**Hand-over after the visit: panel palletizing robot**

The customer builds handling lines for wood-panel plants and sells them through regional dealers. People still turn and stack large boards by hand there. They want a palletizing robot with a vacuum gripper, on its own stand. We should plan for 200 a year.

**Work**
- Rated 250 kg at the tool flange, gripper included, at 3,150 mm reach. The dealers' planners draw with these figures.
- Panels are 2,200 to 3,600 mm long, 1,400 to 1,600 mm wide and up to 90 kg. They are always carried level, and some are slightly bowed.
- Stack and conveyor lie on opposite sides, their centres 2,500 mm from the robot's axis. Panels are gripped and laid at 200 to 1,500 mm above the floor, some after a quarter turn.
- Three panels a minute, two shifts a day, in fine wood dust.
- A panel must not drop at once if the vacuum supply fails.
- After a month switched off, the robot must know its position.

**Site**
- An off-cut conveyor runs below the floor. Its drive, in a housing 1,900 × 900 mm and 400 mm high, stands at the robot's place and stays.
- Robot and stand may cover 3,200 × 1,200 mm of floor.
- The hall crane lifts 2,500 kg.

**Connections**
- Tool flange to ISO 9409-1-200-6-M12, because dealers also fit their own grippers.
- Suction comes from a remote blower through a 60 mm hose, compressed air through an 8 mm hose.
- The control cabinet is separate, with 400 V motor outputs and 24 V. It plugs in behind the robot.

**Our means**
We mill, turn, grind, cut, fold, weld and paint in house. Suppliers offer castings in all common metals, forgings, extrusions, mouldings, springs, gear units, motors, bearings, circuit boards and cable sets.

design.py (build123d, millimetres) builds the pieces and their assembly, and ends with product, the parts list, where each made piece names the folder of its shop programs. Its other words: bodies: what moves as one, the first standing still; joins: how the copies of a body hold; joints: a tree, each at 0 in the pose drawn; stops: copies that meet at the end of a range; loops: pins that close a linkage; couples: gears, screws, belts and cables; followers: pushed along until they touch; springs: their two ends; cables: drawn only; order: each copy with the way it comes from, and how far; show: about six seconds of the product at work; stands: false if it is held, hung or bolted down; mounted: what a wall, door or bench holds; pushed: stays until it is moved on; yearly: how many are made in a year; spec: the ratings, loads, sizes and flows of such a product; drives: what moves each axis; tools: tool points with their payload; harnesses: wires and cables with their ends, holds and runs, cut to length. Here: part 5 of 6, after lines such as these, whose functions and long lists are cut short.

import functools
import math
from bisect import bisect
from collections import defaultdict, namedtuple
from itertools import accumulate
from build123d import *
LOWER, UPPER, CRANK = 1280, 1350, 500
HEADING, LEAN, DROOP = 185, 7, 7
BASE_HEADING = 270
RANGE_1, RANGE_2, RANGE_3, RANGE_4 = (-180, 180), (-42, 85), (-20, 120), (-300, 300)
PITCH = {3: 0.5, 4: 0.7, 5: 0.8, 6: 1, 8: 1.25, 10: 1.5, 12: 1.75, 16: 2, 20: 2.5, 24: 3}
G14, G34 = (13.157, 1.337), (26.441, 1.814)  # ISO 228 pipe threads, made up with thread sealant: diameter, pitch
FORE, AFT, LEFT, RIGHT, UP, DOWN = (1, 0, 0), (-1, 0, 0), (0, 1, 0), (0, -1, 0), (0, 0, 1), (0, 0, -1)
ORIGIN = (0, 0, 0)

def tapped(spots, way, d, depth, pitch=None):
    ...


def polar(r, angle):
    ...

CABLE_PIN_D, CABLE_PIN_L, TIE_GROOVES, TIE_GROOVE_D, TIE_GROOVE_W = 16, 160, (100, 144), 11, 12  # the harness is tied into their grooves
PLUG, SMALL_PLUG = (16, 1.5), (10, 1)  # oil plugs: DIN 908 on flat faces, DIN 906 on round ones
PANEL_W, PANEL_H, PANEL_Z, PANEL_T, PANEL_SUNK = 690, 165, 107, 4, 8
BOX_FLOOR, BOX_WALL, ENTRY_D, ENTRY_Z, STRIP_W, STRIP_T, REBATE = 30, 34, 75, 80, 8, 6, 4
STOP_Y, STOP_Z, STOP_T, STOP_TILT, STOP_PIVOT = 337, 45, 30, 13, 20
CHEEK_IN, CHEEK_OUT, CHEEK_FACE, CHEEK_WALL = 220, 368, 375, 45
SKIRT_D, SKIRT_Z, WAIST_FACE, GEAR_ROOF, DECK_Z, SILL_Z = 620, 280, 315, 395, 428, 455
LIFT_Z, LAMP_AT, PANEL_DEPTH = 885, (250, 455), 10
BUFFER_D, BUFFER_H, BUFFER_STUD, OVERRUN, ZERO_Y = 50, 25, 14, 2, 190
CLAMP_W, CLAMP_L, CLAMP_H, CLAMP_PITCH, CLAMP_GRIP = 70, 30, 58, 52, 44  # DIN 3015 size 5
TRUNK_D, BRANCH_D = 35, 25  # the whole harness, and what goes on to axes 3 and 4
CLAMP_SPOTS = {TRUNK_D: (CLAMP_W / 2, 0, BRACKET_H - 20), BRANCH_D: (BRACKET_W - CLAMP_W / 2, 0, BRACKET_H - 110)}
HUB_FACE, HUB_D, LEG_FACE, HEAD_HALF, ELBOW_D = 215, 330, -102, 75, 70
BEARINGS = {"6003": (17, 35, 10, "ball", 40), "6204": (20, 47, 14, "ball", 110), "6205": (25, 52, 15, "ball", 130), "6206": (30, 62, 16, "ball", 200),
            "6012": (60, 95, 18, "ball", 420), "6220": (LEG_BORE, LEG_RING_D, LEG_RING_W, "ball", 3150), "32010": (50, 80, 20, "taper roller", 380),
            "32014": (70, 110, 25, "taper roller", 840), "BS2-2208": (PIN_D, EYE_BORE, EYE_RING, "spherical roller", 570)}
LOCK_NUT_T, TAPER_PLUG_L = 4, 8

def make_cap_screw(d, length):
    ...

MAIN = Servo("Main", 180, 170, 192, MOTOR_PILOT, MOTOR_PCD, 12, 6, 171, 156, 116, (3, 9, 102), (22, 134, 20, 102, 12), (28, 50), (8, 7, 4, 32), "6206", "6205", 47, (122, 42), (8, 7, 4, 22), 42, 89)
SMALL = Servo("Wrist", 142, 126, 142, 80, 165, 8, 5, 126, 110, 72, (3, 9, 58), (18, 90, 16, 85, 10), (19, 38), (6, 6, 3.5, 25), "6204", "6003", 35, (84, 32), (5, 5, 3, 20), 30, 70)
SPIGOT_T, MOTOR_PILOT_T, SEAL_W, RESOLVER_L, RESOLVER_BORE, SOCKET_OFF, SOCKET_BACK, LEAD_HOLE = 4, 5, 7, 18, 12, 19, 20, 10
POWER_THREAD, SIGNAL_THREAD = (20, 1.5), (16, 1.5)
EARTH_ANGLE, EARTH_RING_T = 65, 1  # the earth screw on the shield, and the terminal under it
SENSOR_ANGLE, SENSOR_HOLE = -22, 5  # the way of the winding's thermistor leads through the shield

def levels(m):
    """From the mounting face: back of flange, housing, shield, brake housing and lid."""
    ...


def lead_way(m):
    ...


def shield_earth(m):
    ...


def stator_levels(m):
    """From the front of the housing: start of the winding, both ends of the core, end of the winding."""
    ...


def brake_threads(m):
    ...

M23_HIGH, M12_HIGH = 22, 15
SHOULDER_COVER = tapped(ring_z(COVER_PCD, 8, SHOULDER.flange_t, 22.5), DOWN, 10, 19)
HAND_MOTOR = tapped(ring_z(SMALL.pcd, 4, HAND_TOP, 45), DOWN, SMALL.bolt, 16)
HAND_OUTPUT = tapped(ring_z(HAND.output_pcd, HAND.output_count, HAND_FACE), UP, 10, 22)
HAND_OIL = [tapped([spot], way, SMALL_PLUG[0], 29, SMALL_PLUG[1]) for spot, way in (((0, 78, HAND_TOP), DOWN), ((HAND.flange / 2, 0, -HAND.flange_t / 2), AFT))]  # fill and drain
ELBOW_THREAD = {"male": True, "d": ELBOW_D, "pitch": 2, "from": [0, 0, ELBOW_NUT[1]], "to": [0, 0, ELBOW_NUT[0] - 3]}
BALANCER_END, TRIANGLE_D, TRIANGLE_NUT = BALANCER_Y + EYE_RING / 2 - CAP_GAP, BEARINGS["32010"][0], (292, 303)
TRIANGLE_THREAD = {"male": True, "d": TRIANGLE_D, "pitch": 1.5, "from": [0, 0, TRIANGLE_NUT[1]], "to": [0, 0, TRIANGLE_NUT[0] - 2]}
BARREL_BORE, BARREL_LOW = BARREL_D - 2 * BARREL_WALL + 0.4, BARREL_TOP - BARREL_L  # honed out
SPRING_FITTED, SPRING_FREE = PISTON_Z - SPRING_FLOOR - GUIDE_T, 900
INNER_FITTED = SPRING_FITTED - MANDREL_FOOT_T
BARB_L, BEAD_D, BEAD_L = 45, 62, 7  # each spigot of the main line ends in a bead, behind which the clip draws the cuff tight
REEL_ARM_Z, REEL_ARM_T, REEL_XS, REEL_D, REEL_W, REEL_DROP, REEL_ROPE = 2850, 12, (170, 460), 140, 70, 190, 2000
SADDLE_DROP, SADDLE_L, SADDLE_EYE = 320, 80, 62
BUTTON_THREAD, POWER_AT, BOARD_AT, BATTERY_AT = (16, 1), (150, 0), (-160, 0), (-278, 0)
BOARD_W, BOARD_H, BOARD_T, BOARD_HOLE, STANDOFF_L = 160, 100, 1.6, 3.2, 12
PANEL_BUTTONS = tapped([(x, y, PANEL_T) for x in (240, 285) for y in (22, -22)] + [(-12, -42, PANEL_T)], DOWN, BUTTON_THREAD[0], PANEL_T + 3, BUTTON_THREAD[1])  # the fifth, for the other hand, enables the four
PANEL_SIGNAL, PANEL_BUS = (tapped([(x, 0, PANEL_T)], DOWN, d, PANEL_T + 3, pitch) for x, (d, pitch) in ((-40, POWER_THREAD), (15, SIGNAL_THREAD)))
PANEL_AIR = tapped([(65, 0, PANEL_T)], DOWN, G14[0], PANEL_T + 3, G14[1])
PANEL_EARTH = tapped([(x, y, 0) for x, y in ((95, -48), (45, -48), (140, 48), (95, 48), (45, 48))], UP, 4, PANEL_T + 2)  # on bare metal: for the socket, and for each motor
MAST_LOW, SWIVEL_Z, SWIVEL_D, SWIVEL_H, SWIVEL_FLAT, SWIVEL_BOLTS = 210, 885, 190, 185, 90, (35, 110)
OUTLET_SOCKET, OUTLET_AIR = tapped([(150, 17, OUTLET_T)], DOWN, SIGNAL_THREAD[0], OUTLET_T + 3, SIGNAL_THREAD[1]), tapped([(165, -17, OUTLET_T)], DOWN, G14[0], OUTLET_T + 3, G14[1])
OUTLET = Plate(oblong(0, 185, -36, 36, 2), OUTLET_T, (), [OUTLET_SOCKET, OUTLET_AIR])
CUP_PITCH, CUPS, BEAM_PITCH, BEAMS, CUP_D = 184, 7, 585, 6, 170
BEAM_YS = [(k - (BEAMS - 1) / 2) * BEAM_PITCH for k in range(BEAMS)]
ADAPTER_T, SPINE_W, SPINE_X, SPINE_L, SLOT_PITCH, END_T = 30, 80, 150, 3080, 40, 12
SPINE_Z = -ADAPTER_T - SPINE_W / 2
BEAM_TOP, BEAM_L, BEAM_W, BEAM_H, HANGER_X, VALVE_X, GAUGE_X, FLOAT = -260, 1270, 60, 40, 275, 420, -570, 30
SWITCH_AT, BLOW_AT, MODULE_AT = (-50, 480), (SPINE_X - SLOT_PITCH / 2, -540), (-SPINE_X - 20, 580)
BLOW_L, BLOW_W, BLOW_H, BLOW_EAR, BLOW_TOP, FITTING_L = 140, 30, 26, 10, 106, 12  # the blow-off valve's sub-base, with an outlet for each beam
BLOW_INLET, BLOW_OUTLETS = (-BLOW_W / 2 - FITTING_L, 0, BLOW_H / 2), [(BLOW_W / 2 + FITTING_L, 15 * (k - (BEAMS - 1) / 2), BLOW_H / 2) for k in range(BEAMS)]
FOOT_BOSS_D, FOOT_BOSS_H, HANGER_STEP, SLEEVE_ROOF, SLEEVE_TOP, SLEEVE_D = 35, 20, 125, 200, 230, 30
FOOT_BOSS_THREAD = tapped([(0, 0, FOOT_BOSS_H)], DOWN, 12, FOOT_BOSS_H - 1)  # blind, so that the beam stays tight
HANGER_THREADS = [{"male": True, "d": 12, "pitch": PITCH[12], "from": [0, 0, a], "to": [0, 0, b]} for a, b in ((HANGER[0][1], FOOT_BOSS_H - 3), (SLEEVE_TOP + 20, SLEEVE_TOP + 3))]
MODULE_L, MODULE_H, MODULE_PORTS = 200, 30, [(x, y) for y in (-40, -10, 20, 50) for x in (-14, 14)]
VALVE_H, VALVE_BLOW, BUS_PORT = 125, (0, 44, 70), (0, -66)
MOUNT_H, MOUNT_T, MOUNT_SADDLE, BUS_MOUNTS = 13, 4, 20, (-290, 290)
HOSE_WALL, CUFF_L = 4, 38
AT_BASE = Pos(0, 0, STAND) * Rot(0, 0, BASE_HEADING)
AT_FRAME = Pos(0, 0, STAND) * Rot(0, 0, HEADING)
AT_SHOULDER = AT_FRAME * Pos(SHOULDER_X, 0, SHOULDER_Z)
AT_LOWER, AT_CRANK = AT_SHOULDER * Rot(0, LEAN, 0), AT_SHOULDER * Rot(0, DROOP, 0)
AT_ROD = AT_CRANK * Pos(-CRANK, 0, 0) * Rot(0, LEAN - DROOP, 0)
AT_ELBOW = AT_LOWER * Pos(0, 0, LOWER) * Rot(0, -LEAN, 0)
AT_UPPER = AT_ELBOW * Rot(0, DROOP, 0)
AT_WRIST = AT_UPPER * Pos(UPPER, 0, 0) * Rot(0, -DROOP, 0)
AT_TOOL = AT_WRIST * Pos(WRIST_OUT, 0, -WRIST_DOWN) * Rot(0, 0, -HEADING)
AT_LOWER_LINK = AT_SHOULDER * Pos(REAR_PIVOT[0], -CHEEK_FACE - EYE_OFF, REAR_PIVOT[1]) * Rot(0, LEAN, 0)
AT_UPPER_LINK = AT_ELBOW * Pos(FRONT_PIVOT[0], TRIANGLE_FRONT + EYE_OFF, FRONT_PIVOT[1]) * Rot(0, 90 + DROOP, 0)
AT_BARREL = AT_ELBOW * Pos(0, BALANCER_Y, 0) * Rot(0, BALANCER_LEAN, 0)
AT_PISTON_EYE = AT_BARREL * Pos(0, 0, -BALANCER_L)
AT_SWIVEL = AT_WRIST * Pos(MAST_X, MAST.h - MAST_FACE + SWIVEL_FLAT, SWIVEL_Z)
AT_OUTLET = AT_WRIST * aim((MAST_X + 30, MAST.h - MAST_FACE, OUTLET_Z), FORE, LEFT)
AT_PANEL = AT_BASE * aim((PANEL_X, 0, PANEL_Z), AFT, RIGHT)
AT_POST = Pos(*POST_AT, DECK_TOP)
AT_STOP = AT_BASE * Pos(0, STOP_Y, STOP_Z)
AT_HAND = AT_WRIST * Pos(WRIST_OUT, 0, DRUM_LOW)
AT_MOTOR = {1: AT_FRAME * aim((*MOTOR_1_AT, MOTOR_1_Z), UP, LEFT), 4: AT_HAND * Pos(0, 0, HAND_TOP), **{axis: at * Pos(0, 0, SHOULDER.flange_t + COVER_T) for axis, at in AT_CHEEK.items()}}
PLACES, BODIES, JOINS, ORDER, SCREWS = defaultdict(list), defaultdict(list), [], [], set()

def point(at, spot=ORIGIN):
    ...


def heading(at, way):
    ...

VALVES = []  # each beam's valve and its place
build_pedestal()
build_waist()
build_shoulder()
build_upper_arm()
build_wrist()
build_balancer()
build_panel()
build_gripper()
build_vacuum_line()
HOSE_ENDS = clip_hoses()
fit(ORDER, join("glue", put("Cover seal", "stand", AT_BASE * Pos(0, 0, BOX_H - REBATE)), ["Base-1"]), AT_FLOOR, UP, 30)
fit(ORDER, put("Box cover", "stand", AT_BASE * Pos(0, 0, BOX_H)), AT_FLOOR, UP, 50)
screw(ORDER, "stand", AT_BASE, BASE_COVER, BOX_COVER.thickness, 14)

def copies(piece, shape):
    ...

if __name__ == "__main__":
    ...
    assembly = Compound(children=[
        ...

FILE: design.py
        *copies("Screw M12x45", make_cap_screw(12, 45)),  # Screw M12x45
        *copies("Screw M12x50", make_cap_screw(12, 50)),  # Screw M12x50
        *copies("Screw M12x55", make_cap_screw(12, 55)),  # Screw M12x55
        *copies("Screw M12x100", make_cap_screw(12, 100)),  # Screw M12x100
        *copies("Screw M16x45", make_cap_screw(16, 45)),  # Screw M16x45
        *copies("Screw M16x70", make_cap_screw(16, 70)),  # Screw M16x70
        *copies("Screw M16x160", make_cap_screw(16, 160)),  # Screw M16x160
        *copies("Screw M20x60", make_cap_screw(20, 60)),  # Screw M20x60
        *copies("Screw M20x150", make_cap_screw(20, 150)),  # Screw M20x150
        *copies("Screw M20x260", make_cap_screw(20, 260)),  # Screw M20x260
    ])

# ---------------------------------------------------------------- parts list
IRON, STEEL, S355, ALLOY, ALU, PROFILE = "ductile iron", "mild steel S235", "structural steel S355", "alloy steel 42CrMo4", "aluminium 6061-T6", "aluminium 6063-T6"
WHITE, BRIGHT = "#eeece2 paint", "aluminium"
WAIST_UNIT = "hollow cycloidal reducer size 500C with centre gear and input gear, 185:1"
SHOULDER_UNIT = "cycloidal reducer size 550E with input gear, 201:1"
HAND_UNIT = "cycloidal reducer size 80E with motor flange and input gear, 81:1"
MAIN_KIT = "frameless servo motor 156 x 120, tooth-wound, 400 V, 5.5 kW, 32 Nm at 13 A, 80 Nm peak, 3200 rpm with field weakening, triple PTC 130 C"
SMALL_KIT = "frameless servo motor 110 x 76, tooth-wound, 400 V, 2 kW, 7 Nm at 4.5 A, 20 Nm peak, triple PTC 130 C"
MAIN_BRAKE, SMALL_BRAKE = "spring-applied brake 50 Nm, 24 V 24 W", "spring-applied brake 10 Nm, 24 V 12 W"
RESOLVER, LAMP = "frameless resolver size 15, one pole pair", "amber LED signal lamp 24 V 2 W"
CUP = "suction plate 170 mm for wood, G1/4, with nitrile sealing ring"


def made(name, material, finish, *threads):
    return {name: {"folder": name.lower().replace(" ", "_"), "material": material, "finish": finish, **({"threads": threads} if threads else {})}}

def unit(name, finish, grams, *threads, material="steel"):
    return {"bought": name, "finish": finish, "material": material, "grams": grams, **({"threads": threads} if threads else {})}


def seal(size, grams):
    return unit(f"radial shaft seal DIN 3760 {size}", "black rubber", grams, material="rubber NBR")


def circlip(size, grams):
    return {**unit(f"circlip {size}", "blackened steel", grams, material="spring steel"), "flexible": True}


def lock_nut(size, thread, grams):
    return unit(f"panel lock nut {size}", "nickel", grams, *female(tapped([ORIGIN], UP, thread[0], LOCK_NUT_T, thread[1])), material="brass")


def male(d, pitch, length):
    return {"male": True, "d": d, "pitch": pitch, "from": [0, 0, 0], "to": [0, 0, -length]}


def female(holes):
    return [{"male": False, "d": holes.size, "pitch": holes.pitch, "from": spot, "to": tuple(Vector(spot) + Vector(holes.way) * holes.reach)} for spot in holes.spots]


PIECES = {
    **made("Deck", STEEL, WHITE),
    **made("Pedestal web", STEEL, WHITE),
    **made("Leg plate", STEEL, WHITE),
    **made("Pedestal rib", STEEL, WHITE),
    **made("Sole plate", STEEL, WHITE),
    **made("Cable tray", "galvanised steel DX51D", "zinc steel"),
    **made("Post foot", STEEL, WHITE),
    **made("Post", STEEL, WHITE),
    **made("Gusset", STEEL, WHITE),
    **made("Post cap", STEEL, WHITE),
    **made("Boom", STEEL, WHITE),
    **made("Post pipe", STEEL, WHITE),
    **made("Hose tail", STEEL, WHITE),
    **made("Retractor arm", STEEL, WHITE),
    **made("Base", IRON, WHITE),
    **made("Base shim", STEEL, "blackened steel"),
    **made("Stop pin", S355, WHITE),
    **made("Box cover", STEEL, WHITE),
    **made("Connector panel", STEEL, WHITE),
    **made("Measurement board", "FR4", "green plastic"),
    **made("Cable tube", STEEL, "blackened steel"),
    **made("Frame", IRON, WHITE),
    **made("Cable bracket", STEEL, WHITE),
    **made("Cable pin", "free-cutting steel 11SMnPb30", "blackened steel"),
    **made("Gear cover", IRON, WHITE),
    **made("Lower arm", IRON, WHITE),
    **made("Crank", IRON, WHITE),
    **made("Counterweight", "cast iron", WHITE),
    **made("Parallel rod", IRON, WHITE),
    **made("Upper arm", IRON, WHITE),
    **made("Triangle", "aluminium A356", WHITE),
    **made("Rod eye", "cast steel", WHITE),
    **made("Lower link tube", STEEL, WHITE),
    **made("Upper link tube", STEEL, WHITE),
    **made("Wrist housing", "aluminium A356", WHITE),
    **made("Tool flange", "steel C45", "blackened steel"),
    **made("Balancer shaft", ALLOY, "steel", ELBOW_THREAD),
    **made("Triangle shaft", ALLOY, "steel", ELBOW_THREAD, TRIANGLE_THREAD),
    **made("Link pin", ALLOY, "steel"),
    **made("Bolted link pin", ALLOY, "steel"),
    **made("Elbow liner", S355, WHITE),
    **made("Wrist liner", S355, WHITE),
    **made("Wrist spacer", S355, "steel"),
    **made("Triangle spacer", S355, "steel"),
    **made("Pivot cap", "steel C45", WHITE),
    **made("Hub cap", ALU, WHITE),
    **made("Fork pin", ALLOY, WHITE),
    **made("Fork sleeve", "steel C45", WHITE),
    **made("Wrist pin", ALLOY, WHITE),
    **made("Wrist sleeve", "steel C45", WHITE),
    **made("Balancer barrel", S355, WHITE),
    **made("Balancer head", "cast steel", WHITE),
    **made("Balancer eye", "cast steel", WHITE),
    **made("Balancer gland", S355, WHITE),
    **made("Gland bush", "phosphor bronze", "bronze"),
    **made("Piston", S355, "steel"),
    **made("Piston rod", S355, "chrome"),
    **made("Spring guide", "acetal (POM)", "white plastic"),
    **made("Spring mandrel", "acetal (POM)", "white plastic"),
    **made("Outer spring", "spring steel", "blackened steel"),
    **made("Inner spring", "spring steel", "blackened steel"),
    **made("Main motor flange", ALU, WHITE),
    **made("Main stator housing", PROFILE, WHITE),
    **made("Main motor shield", ALU, WHITE),
    **made("Main brake housing", PROFILE, WHITE),
    **made("Main motor lid", ALU, WHITE),
    **made("Main motor shaft", ALLOY, "steel"),
    **made("Wrist motor flange", ALU, WHITE),
    **made("Wrist stator housing", PROFILE, WHITE),
    **made("Wrist motor shield", ALU, WHITE),
    **made("Wrist brake housing", PROFILE, WHITE),
    **made("Wrist motor lid", ALU, WHITE),
    **made("Wrist motor shaft", ALLOY, "steel"),
    **made("Arm pipe", STEEL, WHITE),
    **made("Rear pipe tab", STEEL, WHITE),
    **made("Front pipe tab", STEEL, WHITE),
    **made("Pipe spacer", STEEL, WHITE),
    **made("Mast", PROFILE, BRIGHT),
    **made("Outlet plate", ALU, BRIGHT),
    **made("Swivel body", ALU, BRIGHT),
    **made("Swivel rotor", ALU, BRIGHT),
    **made("Adapter plate", ALU, BRIGHT),
    **made("Spine profile", PROFILE, BRIGHT),
    **made("End plate", ALU, BRIGHT),
    **made("Guide block", PROFILE, BRIGHT),
    **made("Hanger sleeve", ALU, BRIGHT),
    **made("Hanger rod", "stainless steel 303", "stainless steel", *HANGER_THREADS),
    **made("Hanger spring", "spring steel", "steel"),
    **made("Manifold", PROFILE, BRIGHT),
    **made("Manifold end", ALU, BRIGHT),
    **made("Branch stub", PROFILE, BRIGHT),
    **made("Port boss", ALU, BRIGHT),
    **made("Inlet duct", PROFILE, BRIGHT),
    **made("Inlet box", PROFILE, BRIGHT),
    **made("Inlet floor", ALU, BRIGHT),
    **made("Inlet lid", ALU, BRIGHT),
    **made("Inlet stub", PROFILE, BRIGHT),
    **made("Cross beam", PROFILE, BRIGHT),
    **made("Beam cap", ALU, BRIGHT),
    **made("Foot boss", ALU, BRIGHT, *female(FOOT_BOSS_THREAD)),
    "Waist carrier": unit(WAIST_UNIT, WHITE, 88000),
    "Waist case": unit(WAIST_UNIT, WHITE, 60000),
    "Centre gear": unit(WAIST_UNIT, "steel", 12000),
    "Waist input gear": unit(WAIST_UNIT, "steel", 950),
    "Shoulder carrier": unit(SHOULDER_UNIT, "steel", 52000),
    "Shoulder case": unit(SHOULDER_UNIT, WHITE, 36000, *female(SHOULDER_COVER)),
    "Shoulder input gear": unit(SHOULDER_UNIT, "steel", 650),
    "Hand carrier": unit(HAND_UNIT, "blackened steel", 8000, *female(HAND_OUTPUT)),
    "Hand case": unit(HAND_UNIT, WHITE, 9000, *(thread for holes in (HAND_MOTOR, *HAND_OIL) for thread in female(holes))),
    "Hand input gear": unit(HAND_UNIT, "steel", 260),
    "Main stator": unit(MAIN_KIT, "copper", 7300),
    "Main rotor": unit(MAIN_KIT, "steel", 7600),
    "Wrist stator": unit(SMALL_KIT, "copper", 2750),
    "Wrist rotor": unit(SMALL_KIT, "steel", 1600),
    "Main brake": unit(MAIN_BRAKE, "blackened steel", 2700, *female(brake_threads(MAIN))),
    "Main brake disc": unit(MAIN_BRAKE, "steel", 350),
    "Wrist brake": unit(SMALL_BRAKE, "blackened steel", 950, *female(brake_threads(SMALL))),
    "Wrist brake disc": unit(SMALL_BRAKE, "steel", 130),
    "Resolver stator": unit(RESOLVER, "steel", 110),
    "Resolver rotor": unit(RESOLVER, "copper", 45),
    "Main key": unit("parallel key DIN 6885 A 8x7x32", "steel", 13),
    "Wrist key": unit("parallel key DIN 6885 A 6x6x25", "steel", 7),
    "Main brake key": unit("parallel key DIN 6885 A 8x7x22", "steel", 9),
    "Wrist brake key": unit("parallel key DIN 6885 A 5x5x20", "steel", 4),
    "Main wave washer": unit("wave washer for a 52 mm bearing", "blackened steel", 3, material="spring steel"),
    "Wrist wave washer": unit("wave washer for a 35 mm bearing", "blackened steel", 1.5, material="spring steel"),
    "Shaft circlip": circlip("DIN 471 60x2", 13),
    "Bore circlip": circlip("DIN 472 95x3", 35),
    "Main shaft seal": seal("30x47x7", 12),
    "Wrist shaft seal": seal("20x35x7", 8),
    "Seal 130x160": seal("130x160x12", 120),
    "Seal 70x100": seal("70x100x10", 60),
    "Seal 60x110": seal("60x110x7", 70),
    "Seal 60x80": seal("60x80x7", 28),
    "Rod wiper": unit("press-in rod wiper 50 x 60 x 7/10 with steel case", "black rubber", 15, material="rubber NBR"),
    "O-ring 90": {"bought": "ORING 90x3"},
    "O-ring 120": {"bought": "ORING 120x3"},
    "O-ring 165": {"bought": "ORING 165x3"},
    "O-ring 255": {"bought": "ORING 255x3"},
    "O-ring 345": {"bought": "ORING 345x3"},
    "O-ring 485": {"bought": "ORING 485x3"},
    "Oil plug": unit("screw plug DIN908 M16x1.5 with bonded seal", "zinc steel", 24, male(*PLUG, 12)),
    "Service plug": unit("threaded blanking plug M12, nylon", "white plastic", 2, male(12, PITCH[12], 10), material="PA6"),
    "Bearing nut": unit("self-locking bearing nut KM 14, M70x2", "steel", 250, *female(tapped([ORIGIN], UP, ELBOW_D, 12, 2))),
    "Triangle nut": unit("self-locking bearing nut KM 10, M50x1.5", "steel", 140, *female(tapped([ORIGIN], UP, TRIANGLE_D, 11, TRIANGLE_THREAD["pitch"]))),
    "Taper plug M16": unit("taper screw plug DIN906 M16x1.5", "zinc steel", 10, male(*PLUG, TAPER_PLUG_L)),
    "Taper plug M10": unit("taper screw plug DIN906 M10x1", "zinc steel", 4, male(*SMALL_PLUG, TAPER_PLUG_L)),
    "Buffer": unit("polyurethane stop buffer 50 x 25, 92 Shore A, with M10 stud", "black rubber", 110, male(10, PITCH[10], BUFFER_STUD), material="TPU"),
    "Cover seal": unit("self-adhesive closed-cell EPDM strip 8 x 6, 1.9 m", "black rubber", 14, material="foam"),
    "Panel seal": unit("self-adhesive closed-cell EPDM strip 8 x 6, 1.5 m", "black rubber", 11, material="foam"),
    "Cable gland": unit("split multi-cable sealing gland for a 75 mm hole, IP67", "black rubber", 170, material="rubber EPDM"),
    **{f"Cable clamp {bore}": unit(f"clamp DIN 3015 size 5 with rubber insert, {bore} mm", "black plastic", 70, material="PP") for bore in CLAMP_SPOTS},
    "M23 socket": unit("M23 power panel socket, 8 pins, 630 V, rear thread M20x1.5", "nickel", 70, male(*POWER_THREAD, 9), material="brass"),
    "M12 socket": unit("M12 panel socket, 12 pins, rear thread M16x1.5", "nickel", 22, male(*SIGNAL_THREAD, 9), material="brass"),
    "Bus socket": unit("M12 panel socket, A-coded, 5 pins, 4 A, rear thread M16x1.5", "nickel", 22, male(*SIGNAL_THREAD, 9), material="brass"),
    "Signal socket": unit("M23 signal panel socket, 12 pins, rear thread M20x1.5", "nickel", 60, male(*POWER_THREAD, 9), material="brass"),
    "Signal socket nut": lock_nut("M20x1.5", POWER_THREAD, 6),
    "Bus socket nut": lock_nut("M16x1.5", SIGNAL_THREAD, 4),
    "Air bulkhead nut": lock_nut("G1/4", G14, 4),
    "Brake button nut": lock_nut("M16x1", BUTTON_THREAD, 4),
    "Power socket": unit("heavy-duty bulkhead socket, size 16 B, 32 pins and earth, 500 V 16 A", "grey paint", 260, material="aluminium"),
    "Air bulkhead": unit("push-in bulkhead fitting G1/4 for 8 mm hose", "nickel", 35, male(*G14, 8), material="brass"),
    "Brake button": unit("panel push button 16 mm, normally open, 24 V 3 A", "black plastic", 14, male(*BUTTON_THREAD, 10), material="brass"),
    "Button guard": unit("protective collar for a 16 mm push button", "black plastic", 3, material="PA6"),
    "Standoff": unit("hexagon standoff M3x12, male and female", "brass", 2, male(3, PITCH[3], 4), *female(tapped([(0, 0, STANDOFF_L)], DOWN, 3, 7)), material="brass"),
    "Battery": unit("primary backup battery pack 3.6 V 17 Ah with fuse and lead", "black plastic", 130, material="ABS"),
    "Lamp body": unit(LAMP, "black plastic", 70, material="PC"),
    "Lamp lens": unit(LAMP, "#f0a000 plastic", 30, material="PC"),
    "Cup plate": unit(CUP, BRIGHT, 330, {"male": True, "d": G14[0], "pitch": G14[1], "from": [0, 0, 0], "to": [0, 0, 7]}, material="aluminium"),
    "Cup lip": unit(CUP, "#77786f rubber", 150, material="rubber NBR"),
    "Vacuum valve": unit("vacuum solenoid valve 3/2, G3/4, open at rest, with blow-off port and non-return vent, 24 V 8 W", "black plastic", 520, male(*G34, 9), material="PA6-GF30"),
    "Outer valve": unit("vacuum solenoid valve 3/2, G3/4, shut at rest, with blow-off port and non-return vent, 24 V 8 W", "black plastic", 520, male(*G34, 9), material="PA6-GF30"),
    "Check valve": unit("non-return valve insert DN 50 for vacuum, two sprung flaps", "black plastic", 30, material="ABS"),
    "Gauge": unit("vacuum gauge 63, -1 to 0 bar, G1/4 below", "stainless steel", 130, male(*G14, 8)),
    "Vacuum switch": unit("vacuum switch G1/4, 24 V PNP, M12", "stainless steel", 90, male(*G14, 7)),
    "Blow-off valve": unit("solenoid valve 2/2, G1/4, shut at rest, 24 V 5 W, M12, on a sub-base with six 6 mm push-in outlets", "black plastic", 390, material="aluminium"),
    "Valve module": unit("fieldbus I/O module, 8 x M12, 24 V 4 A, IP67", "#d8b020 plastic", 380, material="PBT-GF30"),
    "Tie mount": unit("screw-on cable tie mount, M8", "black plastic", 3, material="PA6"),
    "Pipe ring": unit("half of a two-screw band clamp for 60 mm pipe", "zinc steel", 32),
    "Hose cuff 60": unit("end cuff for 60 mm suction hose", "#8a8272 rubber", 45, material="TPU"),
    "Hose clip 60": unit("worm-drive hose clip 60-80 x 12", "stainless steel", 35),
    "Hose cuff 32": unit("end cuff for 32 mm suction hose", "#8a8272 rubber", 25, material="TPU"),
    "Hose clip 32": unit("worm-drive hose clip 32-52 x 12", "stainless steel", 15),
    "Hose band": unit("rubber hose strap, 28 wide, for 40 mm", "black rubber", 10, material="rubber EPDM"),
    "Hose saddle": unit("split hose saddle with eye, for 68 mm hose", "black plastic", 110, material="PA6"),
    "Retractor": unit("spring retractor, 1 to 2.5 kg, 2 m of steel rope, swivelling M10 stud", "black plastic", 750, male(10, PITCH[10], REEL_ARM_T), material="PA6-GF30"),
    "Slot nut": unit("T-slot nut for profile, slot 8, M8, steel", "zinc steel", 13, *female(tapped([(0, 0, 1.2)], DOWN, 8, 7.6))),
    "Stop nut": {"bought": "ISO7040 M12"},
    "Washer M8": unit("heavy washer DIN 7349 8.4", "zinc steel", 9),
    **{f"Washer M{d}": {"bought": f"ISO7089 M{d}"} for d in (10, 12, 24)},
    "Bolt M24x60": {"bought": "ISO4017 M24x60", "finish": "blackened steel"},
    "Bolt M24x120": {"bought": "ISO4017 M24x120", "finish": "blackened steel"},
    "Dowel 12x30": {"bought": "ISO2338 12x30"},
    "Diamond pin 12x30": unit("diamond locating pin 12x30, hardened and ground, with press-fit shank", "steel", 20),
    "Dowel 20x45": {"bought": "ISO2338 20x45"},
    "Dowel 20x120": {"bought": "ISO2338 20x120"},
    **{f"Bearing {code} {ring}": unit(f"{'' if 'taper' in kind else 'sealed '}{kind} bearing {code}, {bore} x {d} x {width}", "ground steel", grams / 2, material="bearing steel 100Cr6")
       for code, (bore, d, width, kind, grams) in BEARINGS.items() for ring in ("inner", "outer")},
    **{f"Screw M{d}x{length}": {"bought": f"ISO4762 M{d}x{length}"} for d, length in sorted(SCREWS)},
}

# ---------------------------------------------------------------- wiring and hoses
# The controller, its drives and its stop circuit stand in a cabinet of their own and come in at the connector panel.
# Power socket: drives 1 to 3 at 400 V, 13 A (32 A peak) and drive 4 at 400 V, 4.5 A to the motors; four 24 V brake outputs of 1 A;
#   24 V, 2 A through the enabling button to the brake release buttons, live in manual mode only; 24 V, 0.1 A for the lamp. The stop circuit cuts drives and brake outputs.
#   Its leading earth contact goes to the panel, and from there an earth core to the shield of each motor, which bonds frame and wrist. Every rail is fused in the cabinet.
#   Each motor has one jacketed cable, which its plug grips and seals; the screen ends on the plug's shell and, with the earth core, on the panel.
# Signal socket (M23, 12 pins): 24 V, 0.2 A and RS-485 to the measurement board, which has a converter and a driver for each resolver; 3.6 V from the battery.
#   Each motor has four twisted, screened pairs, three for its resolver and one for its thermistors, at whose 130 C the controller stops; their drain wire ends on the board.
# Bus socket (M12, 5 pins): 24 V, 2.5 A and CAN to the valve module, which drives the seven valves and reads the vacuum of the supply and of each beam.
#   At rest the four middle beams suck, and the two outer ones are shut off from the manifold. If blower or hose fails, the check valve shuts the manifold's 42 litres in.
#   To let go, a beam's valve shuts it off from the manifold and opens it to its vent and its blow-off port; a pulse of the blow-off valve then pushes the panel off.
# Axis 1 twists the harness between the base's gland and the frame's clamp, 600 mm of it upright. It is clamped with the axis at zero, and is
#   made for that: cables rated at 360 degrees a metre lie loose in a polyurethane sleeve, which takes the wear.
MOTOR_COPY, MOTOR_AMPS = {1: 3, 2: 1, 3: 2, 4: 4}, {1: 13, 2: 13, 3: 13, 4: 4.5}
MOTOR_CABLES = {axis: (1, 8.5) if axis == 4 else (4, 12) for axis in MOTOR_AMPS}  # mm2 of phases and earth, and diameter
POWER_CORES = [("U", "black", None), ("PE", "green-yellow", 0), ("W", "grey", None), ("V", "brown", None), ("BRAKE", "red", 1), ("BRAKE_RETURN", "blue", 1)]  # M23 power insert: 1, earth, 3, 4, A, B
M23_PLUG, FORK_BACK, LEAD_LENGTHS = 64, 85, {"Main": (160, 90, 95, 140, 115), "Wrist": (145, 65, 70, 125, 85)}
BEIGE = "#d3bf97 rubber"


def signal_cores(axis):
    return [(f"{net}{axis}", colour, 0.05) for net, colour in zip(("EXC", "EXCLO", "SIN", "SINLO", "COS", "COSLO"), ("red", "blue", "yellow", "green", "white", "brown"))]


def thermistor_cores(axis):
    return [(f"PTC{axis}", "pink", 0.001), ("GND", "grey", 0.001)]


def end(copy, by, at, spot, out, row=None, **more):
    return {"on": copy, "by": by, "at": point(at, spot), "out": heading(at, Vector(out).normalized()), **({"row": heading(at, row)} if row else {}), **more}


def hold(at, spot, along, tie=None):
    return {**({"tie": tie} if tie else {}), "at": point(at, spot), "along": heading(at, Vector(along).normalized())}


def held_by(piece, spot, along):
    return {"by": f"{piece}-1", **hold(PLACES[piece][0], spot, along)}


def on_pin(copy, groove, at, aside, along):
    """Tied into a groove of a cable pin, and lying beside it."""
    middle = at.inverse() * PLACES["Cable pin"][copy - 1] * Pos(0, 0, TIE_GROOVES[groove])
    return hold(at, middle.position + aside, along, f"Cable pin-{copy}")


def via(at, *spots):
    return [point(at, spot) for spot in spots]


def cable(kind, d, start, finish, *cores, **more):
    return {"kind": kind, "d": d, "from": start, "to": finish, **({"cores": [[net, str(a), str(b), colour, amps] for net, a, b, colour, amps in cores]} if cores else {}), **more}


def power_contacts(pins):
    """Crimp contacts in the back of the power socket, and its earth terminal."""
    places = {str(pin): point(AT_PANEL, (POWER_AT[0] - 24.5 + 7 * ((pin - 1) // 4), -10.5 + 7 * ((pin - 1) % 4), PANEL_T - 14)) for pin in pins}
    places["PE"] = point(AT_PANEL, (POWER_AT[0] - 33, 0, PANEL_T - 14))
    return {"on": "Power socket-1", "by": "ferrule", "at": [sum(v) / len(v) for v in zip(*places.values())], "out": heading(AT_PANEL, DOWN), "pins": places}


def motor_plugs(axis):
    m, copy = SMALL if axis == 4 else MAIN, MOTOR_COPY[axis]
    z = levels(m)[3] - SOCKET_BACK
    return {f"motor {axis}": end(f"M23 socket-{copy}", "M23 8", AT_MOTOR[axis], (m.flats / 2 + M23_HIGH, SOCKET_OFF, z), FORE),
            f"resolver {axis}": end(f"M12 socket-{copy}", "M12 12", AT_MOTOR[axis], (m.flats / 2 + M12_HIGH, -SOCKET_OFF, z), FORE),
            f"board {axis}": {"board": "Measurement board-1", "ref": f"J{axis}", "keyed": "numbered, and cut to reach its own header"}}


def motor_fork(axis):
    m = SMALL if axis == 4 else MAIN
    return hold(AT_MOTOR[axis], (m.flats / 2 + M23_HIGH + M23_PLUG + FORK_BACK, SOCKET_OFF - 6, levels(m)[3] - SOCKET_BACK), AFT)


def motor_leads(axis):
    """Inside a motor: from the winding and its earthed core, brake, resolver and thermistors to the backs of its sockets."""
    m, at, copy = SMALL if axis == 4 else MAIN, AT_MOTOR[axis], MOTOR_COPY[axis]
    (a, b, c, d, _), own, back = levels(m), 1 if axis == 4 else copy, m.flats / 2 - 9
    z, top, coil_end = d - SOCKET_BACK, c + m.brake[1], a + stator_levels(m)[3]
    rows = [(f"{m.name} stator-{own}", (m.bore / 2 - 9, 0, coil_end), "M23", (back, SOCKET_OFF, z + 3), [(lead_way(m), 0, top - 5), (back - 32, 4, z - 6)], "1 mm2 PTFE" if axis == 4 else "2.5 mm2 PTFE", POWER_CORES[:4]),
            (f"{m.name} brake-{own}", (10, 30, top), "M23", (back, SOCKET_OFF, z - 3), [], "AWG22 PTFE", POWER_CORES[4:]),
            (f"Resolver stator-{copy}", (-3, -16, top + RESOLVER_L), "M12", (back, -SOCKET_OFF, z + 2), [], "AWG28 PTFE", signal_cores(axis)),
            (f"{m.name} stator-{own}", (*polar(lead_way(m) - 1, SENSOR_ANGLE), coil_end), "M12", (back, -SOCKET_OFF, z - 2),
             [(*polar(lead_way(m) + 1, SENSOR_ANGLE), top - 5), (back - 24, -SOCKET_OFF - 4, z - 12)], "AWG28 PTFE 600 V", thermistor_cores(axis))]
    leads = [{"name": f"{what} leads of motor {axis}", "after": f"M12 socket-{copy}", "runs": [{"via": ["a", length, *via(at, *spots), "b"], "cover": "sleeve"}],
              "ends": {"a": end(part, "lead", at, start, UP, LEFT), "b": end(f"{socket} socket-{copy}", "solder", at, finish, AFT, LEFT)},
              "wires": [[net, f"a.{k}", f"b.{k}", f"{size} {colour}", MOTOR_AMPS[axis] if amps is None else amps] for k, (net, colour, amps) in enumerate(cores, 1)]}
             for what, (part, start, socket, finish, spots, size, cores), length in zip(("Winding", "Brake", "Resolver", "Thermistor"), rows, LEAD_LENGTHS[m.name])]
    winding = leads[0]  # with the bond from the socket's earth contact to the motor's body
    winding["ends"]["earth"] = end(f"{m.name} motor shield-{own}", "ring M4", at * Pos(0, 0, b), shield_earth(m).spots[0], (*polar(1, EARTH_ANGLE - 100), 0), UP)
    winding["runs"].append(["b", LEAD_LENGTHS[m.name][-1], "earth"])
    winding["wires"].append(["PE", "b.2", "earth.1", winding["wires"][1][3], 0])
    return leads


def motor_wires(axis):
    """The cores of a motor's cable in the connector box, where its jacket ends."""
    size, first = MOTOR_CABLES[axis][0], 6 * axis - 6
    return [["PE", f"earth {axis}.1", f"strip.{first + k}", f"{size} mm2 flex 600 V {colour}", 0] if net == "PE" else
            [f"{net}{axis}", f"power.{first + k}", f"strip.{first + k}", f"{0.5 if amps else size} mm2 flex 600 V {colour}", amps or MOTOR_AMPS[axis]] for k, (net, colour, amps) in enumerate(POWER_CORES, 1)]


def motor_cable(axis):
    size, d = MOTOR_CABLES[axis]
    cores = [(net if net == "PE" else f"{net}{axis}", 6 * axis - 6 + k, k, f"{colour} 0.5 mm2" if amps else colour, MOTOR_AMPS[axis] if amps is None else amps) for k, (net, colour, amps) in enumerate(POWER_CORES, 1)]
    return cable(f"4x{size} + 2x0.5 screened PUR torsion robot cable 1000 V", d, "strip", f"motor {axis}", *cores)


def resolver_cable(axis):
    cores = [*signal_cores(axis), *thermistor_cores(axis), ("GND", "clear", 0)]
    return cable("4x2x0.14 twisted pair screened torsion robot cable with drain wire", 6.1, f"board {axis}", f"resolver {axis}", *[(net, k, k, colour, amps) for k, (net, colour, amps) in enumerate(cores, 1)])


def single(name, first, last, run, kind, d, *cores, **more):
    return {"name": name, "ends": {"a": first, "b": last}, "runs": [["a", *run, "b"]], "cables": [cable(kind, d, "a", "b", *cores)], **more}


def suction_hose(finish, name, *spots, wrap=0):
    bore, (first_link, first), (last_link, last) = HOSE_ENDS[name]
    return {"d": bore + 2 * (HOSE_WALL + wrap), "finish": finish, "through": [[first_link, point(first), heading(first, UP)], *([link, point(at, spot), heading(at, way)] for link, at, spot, way in spots), [last_link, point(last), heading(last, DOWN)]]}


def on_mount(copy, across):
    return hold(PLACES["Tie mount"][copy - 1], (MOUNT_SADDLE, 0, MOUNT_H + across / 2), FORE, f"Tie mount-{copy}")


def module_port(spot, plug="M12 4"):
    return end("Valve module-1", plug, AT_TOOL * Pos(*MODULE_AT, MODULE_H + 8 - ADAPTER_T), (*spot, 0), UP, keyed="numbered")


def switch_cores(net, pin):
    return ("TOOL_24V", 1, 1, "brown", 0.03), ("TOOL_RETURN", 3, 3, "blue", 0.03), (net, pin, 4, "black", 0.01)


def beam_cables(k):
    """A twin lead, by which the port's output works the valve and its input reads the switch, and the blow-off hose."""
    return [cable("2x0.34 PUR cable", 4.3, f"port {k}", f"valve {k}", (f"VALVE{k}", 4, 4, "black", 0.35), ("TOOL_RETURN", 3, 3, "blue", 0.35)),
            cable("3x0.34 PUR cable", 4.3, f"port {k}", f"switch {k}", *switch_cores(f"HELD{k}", 2)), cable("blue PU hose 6x4", 6, f"outlet {k}", f"blow {k}")]


BUTTON_SPOTS = [(x, y, PANEL_T - 28) for x, y, _ in PANEL_BUTTONS.spots]
BUS_CABLE = ("2x2x0.75 twisted pair screened torsion robot cable with drain wire", 7.2)
GRIPPER_CORES = [("BUS_SCREEN", 1, 1, "clear", 0), ("TOOL_24V", 2, 2, "red", 2.5), ("TOOL_RETURN", 3, 3, "black", 2.5), ("BUS_H", 4, 4, "white", 0.05), ("BUS_L", 5, 5, "blue", 0.05)]  # CiA 303-1
ROBOT_HARNESS = {
    "name": "Robot", "after": "@connector panel",
    "ends": {"power": power_contacts(range(1, 28)), "strip": {"by": "strip", **hold(AT_BASE, (-585, -140, 99), (1, 0.45, 0))},
             **{f"earth {k}": end("Connector panel-1", "ring M4", AT_PANEL, spot, FORE, DOWN) for k, spot in enumerate(PANEL_EARTH.spots)},
             **motor_plugs(1), **motor_plugs(2), **motor_plugs(3), **motor_plugs(4),
             **{f"button {k}": end(f"Brake button-{k}", "solder", AT_PANEL, spot, DOWN, FORE, pitch=5) for k, spot in enumerate(BUTTON_SPOTS, 1)},
             "gripper": end("Bus socket-1", "solder", AT_PANEL, (PANEL_BUS.spots[0][0], 0, PANEL_T - 9), DOWN, FORE, pitch=2.5),
             "air": end("Air bulkhead-1", "fitting", AT_PANEL, (PANEL_AIR.spots[0][0], 0, PANEL_T - 20), DOWN),
             "lamp": end("Lamp body-1", "lead", AT_FRAME, (LAMP_AT[0] - 62, CHEEK_OUT - 3, LAMP_AT[1]), AFT),
             "wrist socket": end("Bus socket-2", "solder", AT_OUTLET, (*OUTLET_SOCKET.spots[0][:2], OUTLET.thickness - 9), DOWN, FORE, pitch=2.5),
             "wrist air": end("Air bulkhead-2", "fitting", AT_OUTLET, (*OUTLET_AIR.spots[0][:2], OUTLET.thickness - 20), DOWN)},
    "holds": {"buttons": hold(AT_BASE, (-590, -240, PANEL_Z), LEFT), "drives": hold(AT_BASE, (-610, -148, 100), (1, 0.2, 0)), "resolvers": hold(AT_BASE, (-545, 125, 105), (1, -0.7, -0.2)),
              "services": hold(AT_BASE, (-560, -30, 90), FORE), "box": held_by("Cable gland", (0, 0, BOX_WALL / 2), DOWN),
              "waist": held_by(f"Cable clamp {TRUNK_D}", (0, 0, CLAMP_H / 2), LEFT), "drop": held_by(f"Cable clamp {BRANCH_D}", (0, 0, CLAMP_H / 2), RIGHT),
              "left": on_pin(3, 1, AT_FRAME, (18, 0, 0), (0, 1, -0.4)), "right": on_pin(2, 0, AT_FRAME, (16, 0, 0), (0, -1, -0.3)),
              "forward": on_pin(1, 1, AT_FRAME, (0, -18, 0), (1, 0, -0.3)), **{f"at {axis}": motor_fork(axis) for axis in (1, 2, 3, 4)},
              "root": on_pin(4, 1, AT_LOWER, (18, 0, 0), (0, -0.4, 1)), "neck": on_pin(5, 1, AT_LOWER, (18, 0, 0), (0, 0.2, 1)),
              "back": on_pin(6, 0, AT_UPPER, (0, 0, -18), (1, -0.2, 0)), "tip": on_pin(7, 0, AT_UPPER, (0, 0, -18), (1, 0.45, 0)),
              "cheek": on_pin(8, 1, AT_WRIST, (0, 18, 0), (1, 0, 0.4))},
    "runs": [["power", 58, "drives"], *[[f"earth {k}", length, "drives"] for k, length in enumerate((105, 135, 110, 110, 140))],
             *[[f"button {k}", length, "buttons"] for k, length in enumerate((75, 75, 90, 90), 1)], ["buttons", 100, "drives"], ["button 5", 195, "drives"],
             ["drives", 27, "strip"], {"via": ["strip", 238, "box"], "cover": "ties"},
             *[[f"board {k}", length, "resolvers"] for k, length in enumerate((130, 130, 140, 160), 1)], ["resolvers", 195, "box"], ["gripper", 125, "services"], ["air", 120, "services"], ["services", 150, "box"],
             {"via": ["box", 1085, *via(AT_BASE, (-110, 0, 50), (0, 0, 160), (0, 0, 400)), "waist"], "cover": "sleeve"},
             {"via": ["waist", 535, *via(AT_FRAME, (20, 135, 850), (12, 215, 720)), "left"], "cover": "white sleeve"},
             {"via": ["waist", 325, *via(AT_FRAME, (85, 71, 845)), "drop"], "cover": "braid"},
             {"via": ["left", 535, *via(AT_FRAME, (-10, 510, 535), (-90, 590, 630)), "at 1"], "cover": "white sleeve"},
             {"via": ["left", 630, *via(AT_FRAME, (50, 520, 470), (200, 650, 420)), "at 2"], "cover": "white sleeve"},
             {"via": ["drop", 525, *via(AT_FRAME, (120, -20, 530), (20, -150, 520)), "right", 685, *via(AT_FRAME, (40, -510, 440), (220, -650, 420)), "at 3"], "cover": "white sleeve"},
             ["left", 285, *via(AT_FRAME, (30, 405, 520), (110, 378, 460)), "lamp"],
             {"via": ["drop", 145, "forward", 660, *via(AT_FRAME, (310, 60, 680), (325, 85, 850)), "root", 655, "neck", 790, *via(AT_LOWER, (55, 5, 1150), (74, 0, 1280)), *via(AT_UPPER, (70, 5, 150), (160, 15, 195)), "back", 685, "tip",
                      780, *via(AT_UPPER, (1130, 76, 42)), *via(AT_WRIST, (-110, 205, 50), (40, 200, 40)), "cheek"], "cover": "braid"},
             {"via": ["cheek", 555, *via(AT_WRIST, (420, 150, 150), (570, 110, 130)), "at 4"], "cover": "braid"}, ["cheek", 475, "wrist socket"], ["cheek", 465, "wrist air"],
             *[[f"at {axis}", length, f"{plug} {axis}"] for axis in (1, 2, 3, 4) for plug, length in (("motor", FORK_BACK + 1), ("resolver", FORK_BACK + 39))]],
    "wires": [["PE", "power.PE", "earth 0.1", "4 mm2 flex 600 V green-yellow", 0], *(wire for axis in (1, 2, 3, 4) for wire in motor_wires(axis))]
    + [["RELEASE_24V", "power.27", "button 5.1", "0.5 mm2 red", 2], ["RELEASE", "button 5.2", "button 1.1", "0.5 mm2 orange", 2]]
    + [["RELEASE", f"button {k}.1", f"button {k + 1}.1", "0.5 mm2 orange", 2] for k in (1, 2, 3)]
    + [[f"BRAKE{k}", f"button {k}.2", f"power.{6 * k - 1}", "0.5 mm2 violet", 1] for k in (1, 2, 3, 4)],
    "cables": [*(line(axis) for line in (motor_cable, resolver_cable) for axis in (1, 2, 3, 4)),
               cable("2x0.34 robot cable", 4.5, "power", "lamp", ("LAMP", 25, 1, "brown", 0.1), ("LAMP_0V", 26, 2, "blue", 0.1)),
               cable(*BUS_CABLE, "gripper", "wrist socket", *GRIPPER_CORES), cable("blue PU hose 8x6", 8, "air", "wrist air")],
}
LINK = [("+24V", 1, 1, "brown", 0.2), ("GND", 2, 2, "blue", 0.2), ("LINK_A", 3, 3, "white", 0.05), ("LINK_B", 4, 4, "black", 0.05)]
VALVE_HARNESS = {
    "name": "Valves",
    "ends": {**{f"port {k}": module_port(MODULE_PORTS[k + 1]) for k in range(1, BEAMS + 1)},
             **{f"valve {k}": end(valve, "M12 4", at, (-94, 0, 47), AFT) for k, (valve, at) in enumerate(VALVES, 1)},
             **{f"switch {k}": end(f"Vacuum switch-{k + 1}", "M12 4", at, (0, 0, 70), UP) for k, at in enumerate(PLACES["Vacuum switch"][1:], 1)},
             **{f"outlet {k}": end("Blow-off valve-1", "fitting", PLACES["Blow-off valve"][0], spot, FORE) for k, spot in enumerate(BLOW_OUTLETS, 1)},
             **{f"blow {k}": end(valve, "fitting", at, VALVE_BLOW, UP) for k, (valve, at) in enumerate(VALVES, 1)}},
    "holds": {**{f"tie {k}": on_mount(k + len(BUS_MOUNTS), across) for k, across in enumerate((12, 16, 20, 20, 16, 12), 1)},
              "rise": hold(AT_TOOL, (SPINE_X + 75, 585, SPINE_Z), UP), "fan": hold(AT_TOOL, (-70, 595, 90), (-1, 0, 0.2)), "hoses": hold(AT_TOOL, (SPINE_X + 75, BLOW_AT[1], SPINE_Z - 15), UP)},
    "runs": [*[[f"{plug} {k}", length, f"tie {k}"] for k in range(1, BEAMS + 1) for plug, length in (("valve", 235), ("switch", 310), ("blow", 395))],
             *[{"via": [f"tie {a}", BEAM_PITCH + 2, f"tie {b}"], "cover": "ties"} for a, b in ((1, 2), (3, 4), (6, 5))], ["tie 4", 145, "rise"], ["tie 5", 150, "rise"],
             ["tie 2", 175, "hoses"], {"via": ["hoses", 490, *via(AT_TOOL, (SPINE_X + 45, BLOW_AT[1] + 110, SPINE_Z - 70)), "tie 3"], "cover": "ties"},
             *[[f"outlet {k}", round(112 + abs(y) / 3), "hoses"] for k, (_, y, _) in enumerate(BLOW_OUTLETS, 1)],
             {"via": ["rise", 375, *via(AT_TOOL, (SPINE_X + 20, 588, 20)), "fan"], "cover": "spiral"}, *[["fan", 148 if k % 2 else 115, f"port {k}"] for k in range(1, BEAMS + 1)]],
    "cables": [line for k in range(1, BEAMS + 1) for line in beam_cables(k)],
}
# The boom's hose is 3800 long, for mouths that come 3050 apart at full stretch: the arm draws it out of the loop, and the retractors take it back
ROPES = [{"d": 2, "finish": "steel", "through": [["stand", point(reel, (0, 0, REEL_DROP)), DOWN], [f"saddle {k}", point(saddle, (0, 0, SADDLE_EYE)), DOWN]]}
         for k, (reel, saddle) in enumerate(zip(PLACES["Retractor"], PLACES["Hose saddle"]), 1)]
SUCTION_HOSES = [  # wire-reinforced polyurethane, from the blower's pipe on the post to each beam
    suction_hose(BEIGE, "boom", ("stand", AT_POST, (425, -380, 2660), (0.15, 1, -0.4)), ("saddle 2", PLACES["Hose saddle"][1], ORIGIN, LEFT), ("saddle 2", AT_POST, (480, 170, 2200), DOWN),
                 ("saddle 2", AT_POST, (315, 140, 1860), AFT), ("saddle 1", AT_POST, (150, 170, 2200), UP), ("saddle 1", PLACES["Hose saddle"][0], ORIGIN, RIGHT),
                 ("triangle", AT_FRAME, (190, -300, 2745), (0.45, 1, 0.55)), ("upper arm", AT_FRAME, (275, 50, 2840), (0.3, 1, 0))),
    suction_hose(BEIGE, "arch", ("upper arm", AT_FRAME, (1400, 150, 2950), (0.72, -0.1, 0.7)), ("wrist", AT_FRAME, (1950, 80, 3215), (1, -0.15, 0))),
    suction_hose("black rubber", "gripper", ("swivel", AT_TOOL, (-115, -80, 860), (0, -0.3, -1)), ("tool", AT_TOOL, (-140, -300, 520), (-0.5, -0.5, -0.7)), ("tool", AT_TOOL, (-340, -285, 330), (-0.3, 0.65, -0.7)), wrap=10),
    *(suction_hose(BEIGE, f"branch {k}", ("tool", first, ORIGIN, UP), ("tool", AT_TOOL, (190, y, 100), FORE), ("tool", second, ORIGIN, UP))
      for k, (y, first, second) in enumerate(zip(BEAM_YS, PLACES["Hose band"][::2], PLACES["Hose band"][1::2]), 1)),
]

HARNESSES = [
    ROBOT_HARNESS, VALVE_HARNESS, *(harness for axis in (1, 2, 3, 4) for harness in motor_leads(axis)),
    single("Blow-off air", end("Air bulkhead-2", "fitting", PLACES["Air bulkhead"][1], (0, 0, 20), UP), end("Blow-off valve-1", "fitting", PLACES["Blow-off valve"][0], BLOW_INLET, AFT),
           [1980, *via(AT_WRIST, (540, 130, 400), (470, 170, 560)), *via(AT_TOOL, (-60, -270, 640), (-100, -385, 480), (-210, -330, 250), (-90, -480, 30))], "blue PU hose 8x6", 8),
    {"name": "Gripper bus", "ends": {"a": end("Bus socket-2", "M12 5", PLACES["Bus socket"][1], (0, 0, M12_HIGH), UP), "b": module_port(BUS_PORT, "M12 5")},
     "holds": {f"tie {k}": on_mount(k, 9) for k in (1, 2)},
     "runs": [["a", 2100, *via(AT_WRIST, (600, 70, 430), (590, 70, 630), (460, 110, 660)), *via(AT_TOOL, (-165, -200, 650), (-215, -350, 500), (-200, -520, 250), (-175, -460, 20)), "tie 1"],
              {"via": ["tie 1", 595, *via(AT_TOOL, (-185, -130, 30), (-185, 130, 30)), "tie 2"], "cover": "spiral"},  # guards it on the adapter plate's edges
              ["tie 2", 440, *via(AT_TOOL, (-172, 370, 60), (-172, 445, 170)), "b"]],
     "cables": [cable(*BUS_CABLE, "a", "b", *GRIPPER_CORES)]},
    single("Switch lead", end("Vacuum switch-1", "M12 4", PLACES["Vacuum switch"][0], (0, 0, 70), UP), module_port(MODULE_PORTS[1]), [225, *via(AT_TOOL, (-100, 505, 95))], "3x0.34 PUR cable", 4.3, *switch_cores("SUPPLY", 4)),
    single("Blow-off lead", end("Blow-off valve-1", "M12 4", PLACES["Blow-off valve"][0], (0, 0, BLOW_TOP), UP), module_port(MODULE_PORTS[0]),
           [1450, *via(AT_TOOL, (70, -500, 170), (-40, -420, 55), (-70, -320, -20), (-75, -200, -65), (-75, 0, -70), (-75, 200, -65), (-100, 380, 20), (-195, 490, 110))], "2x0.34 PUR cable", 4.3, ("BLOW", 4, 4, "black", 0.2), ("TOOL_RETURN", 3, 3, "blue", 0.2)),
    single("Board link", end("Signal socket-1", "solder", AT_PANEL, (PANEL_SIGNAL.spots[0][0], 0, PANEL_T - 9), DOWN, LEFT, pitch=3), {"board": "Measurement board-1", "ref": "J5"},
           [200, *via(AT_PANEL, (-68, -15, -95))], "2x2x0.14 twisted pair screened cable", 4.4, *LINK, after="Battery-1"),
    {"name": "Battery lead", "after": "Battery-1", "ends": {"a": end("Battery-1", "lead", AT_PANEL, (BATTERY_AT[0] + 8, -26, -36), DOWN), "b": {"board": "Measurement board-1", "ref": "BT1"}},
     "runs": [["a", 60, "b"]], "wires": [["VBAT", "a.1", "b.1", "AWG24 red", 0.01], ["GND", "a.2", "b.2", "AWG24 black", 0.01]]},
]
# ---------------------------------------------------------------- joints
PIVOT = heading(AT_FRAME, LEFT)
WAIST_ANGLE, TOOL_ANGLE = HEADING - BASE_HEADING, 180 - HEADING


def hinge(name, on, moves, at, axis=PIVOT, **more):
    return {"name": name, "type": "hinge", "on": on, "moves": moves, "at": point(at), "axis": axis, **more}


def from_pose(limits, angle):
    return [limit - angle for limit in limits]


def spring(copy, at, low, high, length):
    return {"copy": copy, "from": [low, point(at)], "to": [high, point(at, (0, 0, length))]}


# The ranges are the bare arm's. The controller keeps axes 2 and 3 within 70 degrees of each other; in this cell it also keeps
# axis 3 between 0 and 85 degrees for the arch of hose and the swivel's mast, axis 4 between -45 and 120 degrees for the gripper's hose, air line and bus,
# axis 4 under 60 degrees a second, from which its brake alone stops gripper and panel in 9 degrees,
# and arm, gripper and hoses clear of post, pedestal and floor
JOINTS = [
    hinge("axis 1", "stand", "frame", AT_FRAME * Pos(0, 0, WAIST_FACE), UP, range=from_pose(RANGE_1, WAIST_ANGLE)),
    hinge("axis 2", "frame", "lower arm", AT_SHOULDER, range=from_pose(RANGE_2, LEAN), after={"axis 3": 22 - DROOP}),
    hinge("axis 3", "frame", "crank", AT_SHOULDER, range=from_pose(RANGE_3, DROOP), after={"axis 2": 50 - LEAN}),
    hinge("elbow", "lower arm", "upper arm", AT_ELBOW),
    hinge("rod pivot", "crank", "parallel rod", AT_ROD),
    hinge("triangle pivot", "lower arm", "triangle", AT_ELBOW),
    hinge("lower link pivot", "frame", "lower link", AT_LOWER_LINK),
    hinge("upper link pivot", "triangle", "upper link", AT_UPPER_LINK),
    hinge("wrist pivot", "upper arm", "wrist", AT_WRIST),
    hinge("axis 4", "wrist", "tool", AT_HAND, UP, range=from_pose(RANGE_4, TOOL_ANGLE)),
    hinge("balancer pivot", "lower arm", "barrel", AT_BARREL),
    {"name": "balancer stroke", "type": "slide", "on": "barrel", "moves": "piston", "at": point(AT_BARREL, (0, 0, BARREL_LOW)), "axis": heading(AT_BARREL, DOWN)},
    hinge("swivel", "wrist", "swivel", AT_SWIVEL, UP, holds_by="load"),  # the gripper's hose turns it and holds it
    hinge("stop pin", "stand", "stop pin", AT_STOP, heading(AT_BASE, LEFT), range=[-2 * STOP_TILT, 0]),
    hinge("centre gear", "stand", "centre gear", AT_BASE * Pos(0, 0, WAIST_FACE), UP),
    *[hinge(f"rotor {axis}", "wrist" if axis == 4 else "frame", f"rotor {axis}", AT_MOTOR[axis], heading(AT_MOTOR[axis], UP)) for axis in (1, 2, 3, 4)],
    *[{"name": f"float {k}", "type": "slide", "on": "tool", "moves": f"beam {k}", "at": point(AT_TOOL, (HANGER_X, y, SPINE_Z)), "axis": UP, "range": [0, FLOAT]} for k, y in enumerate(BEAM_YS, 1)],
    *[{"name": f"retractor {k}", "type": "cord", "on": "stand", "moves": f"saddle {k}", "at": point(at, (0, 0, REEL_DROP)), "axis": DOWN, "range": [0, REEL_ROPE], "holds_by": "load"} for k, at in enumerate(PLACES["Retractor"], 1)],
]
LOOPS = [{"between": pair, "at": point(at), "axis": PIVOT} for pair, at in (
    (["parallel rod", "upper arm"], AT_ROD * Pos(0, 0, LOWER)), (["lower link", "triangle"], AT_LOWER_LINK * Pos(0, 0, LOWER)),
    (["upper link", "wrist"], AT_UPPER_LINK * Pos(0, 0, UPPER)), (["piston", "frame"], AT_PISTON_EYE))]
COUPLES = [
    {"follows": "centre gear", "drive": "axis 1", "ratio": 30, "between": ["Centre gear-1", "Waist case-1"], "unit": True},
    {"follows": "rotor 1", "drive": "centre gear", "ratio": -185 / 30, "between": ["Waist input gear-1", "Centre gear-1"], "unit": True},
    {"follows": "rotor 2", "drive": "axis 2", "ratio": 201, "between": ["Shoulder input gear-1", "Shoulder carrier-1"], "unit": True},
    {"follows": "rotor 3", "drive": "axis 3", "ratio": -201, "between": ["Shoulder input gear-2", "Shoulder carrier-2"], "unit": True},
    {"follows": "rotor 4", "drive": "axis 4", "ratio": 81, "between": ["Hand input gear-1", "Hand carrier-1"], "unit": True},
]
SPRINGS = [spring(f"{piece}-1", PLACES[piece][0], "barrel", "piston", fitted) for piece, fitted in (("Outer spring", SPRING_FITTED), ("Inner spring", INNER_FITTED))]
SPRINGS += [spring(f"Hanger spring-{k + 1}", at, f"beam {k // 2 + 1}", "tool", SLEEVE_ROOF - HANGER_STEP) for k, at in enumerate(PLACES["Hanger spring"])]
FLOWS = [{"of": "air", "bar": 0.4, "in": point(*inlet), "out": point(*outlet), "bore": bore} for inlet, outlet, bore in (  # 0.4 bar below the room's air, and listed from hose to hose
    ((PLACES["Cup plate"][0], (0, 0, -20)), (VALVES[0][1], (0, 0, VALVE_H - 2)), 7),
    ((PLACES["Branch stub"][0], (0, 0, BARB_L - 2)), (PLACES["Inlet stub"][0], (0, 0, BARB_L - 2)), 25),
    ((AT_SWIVEL, (0, 0, -BARB_L - 8)), (AT_SWIVEL, (0, 0, SWIVEL_H + BARB_L - 2)), 48))]
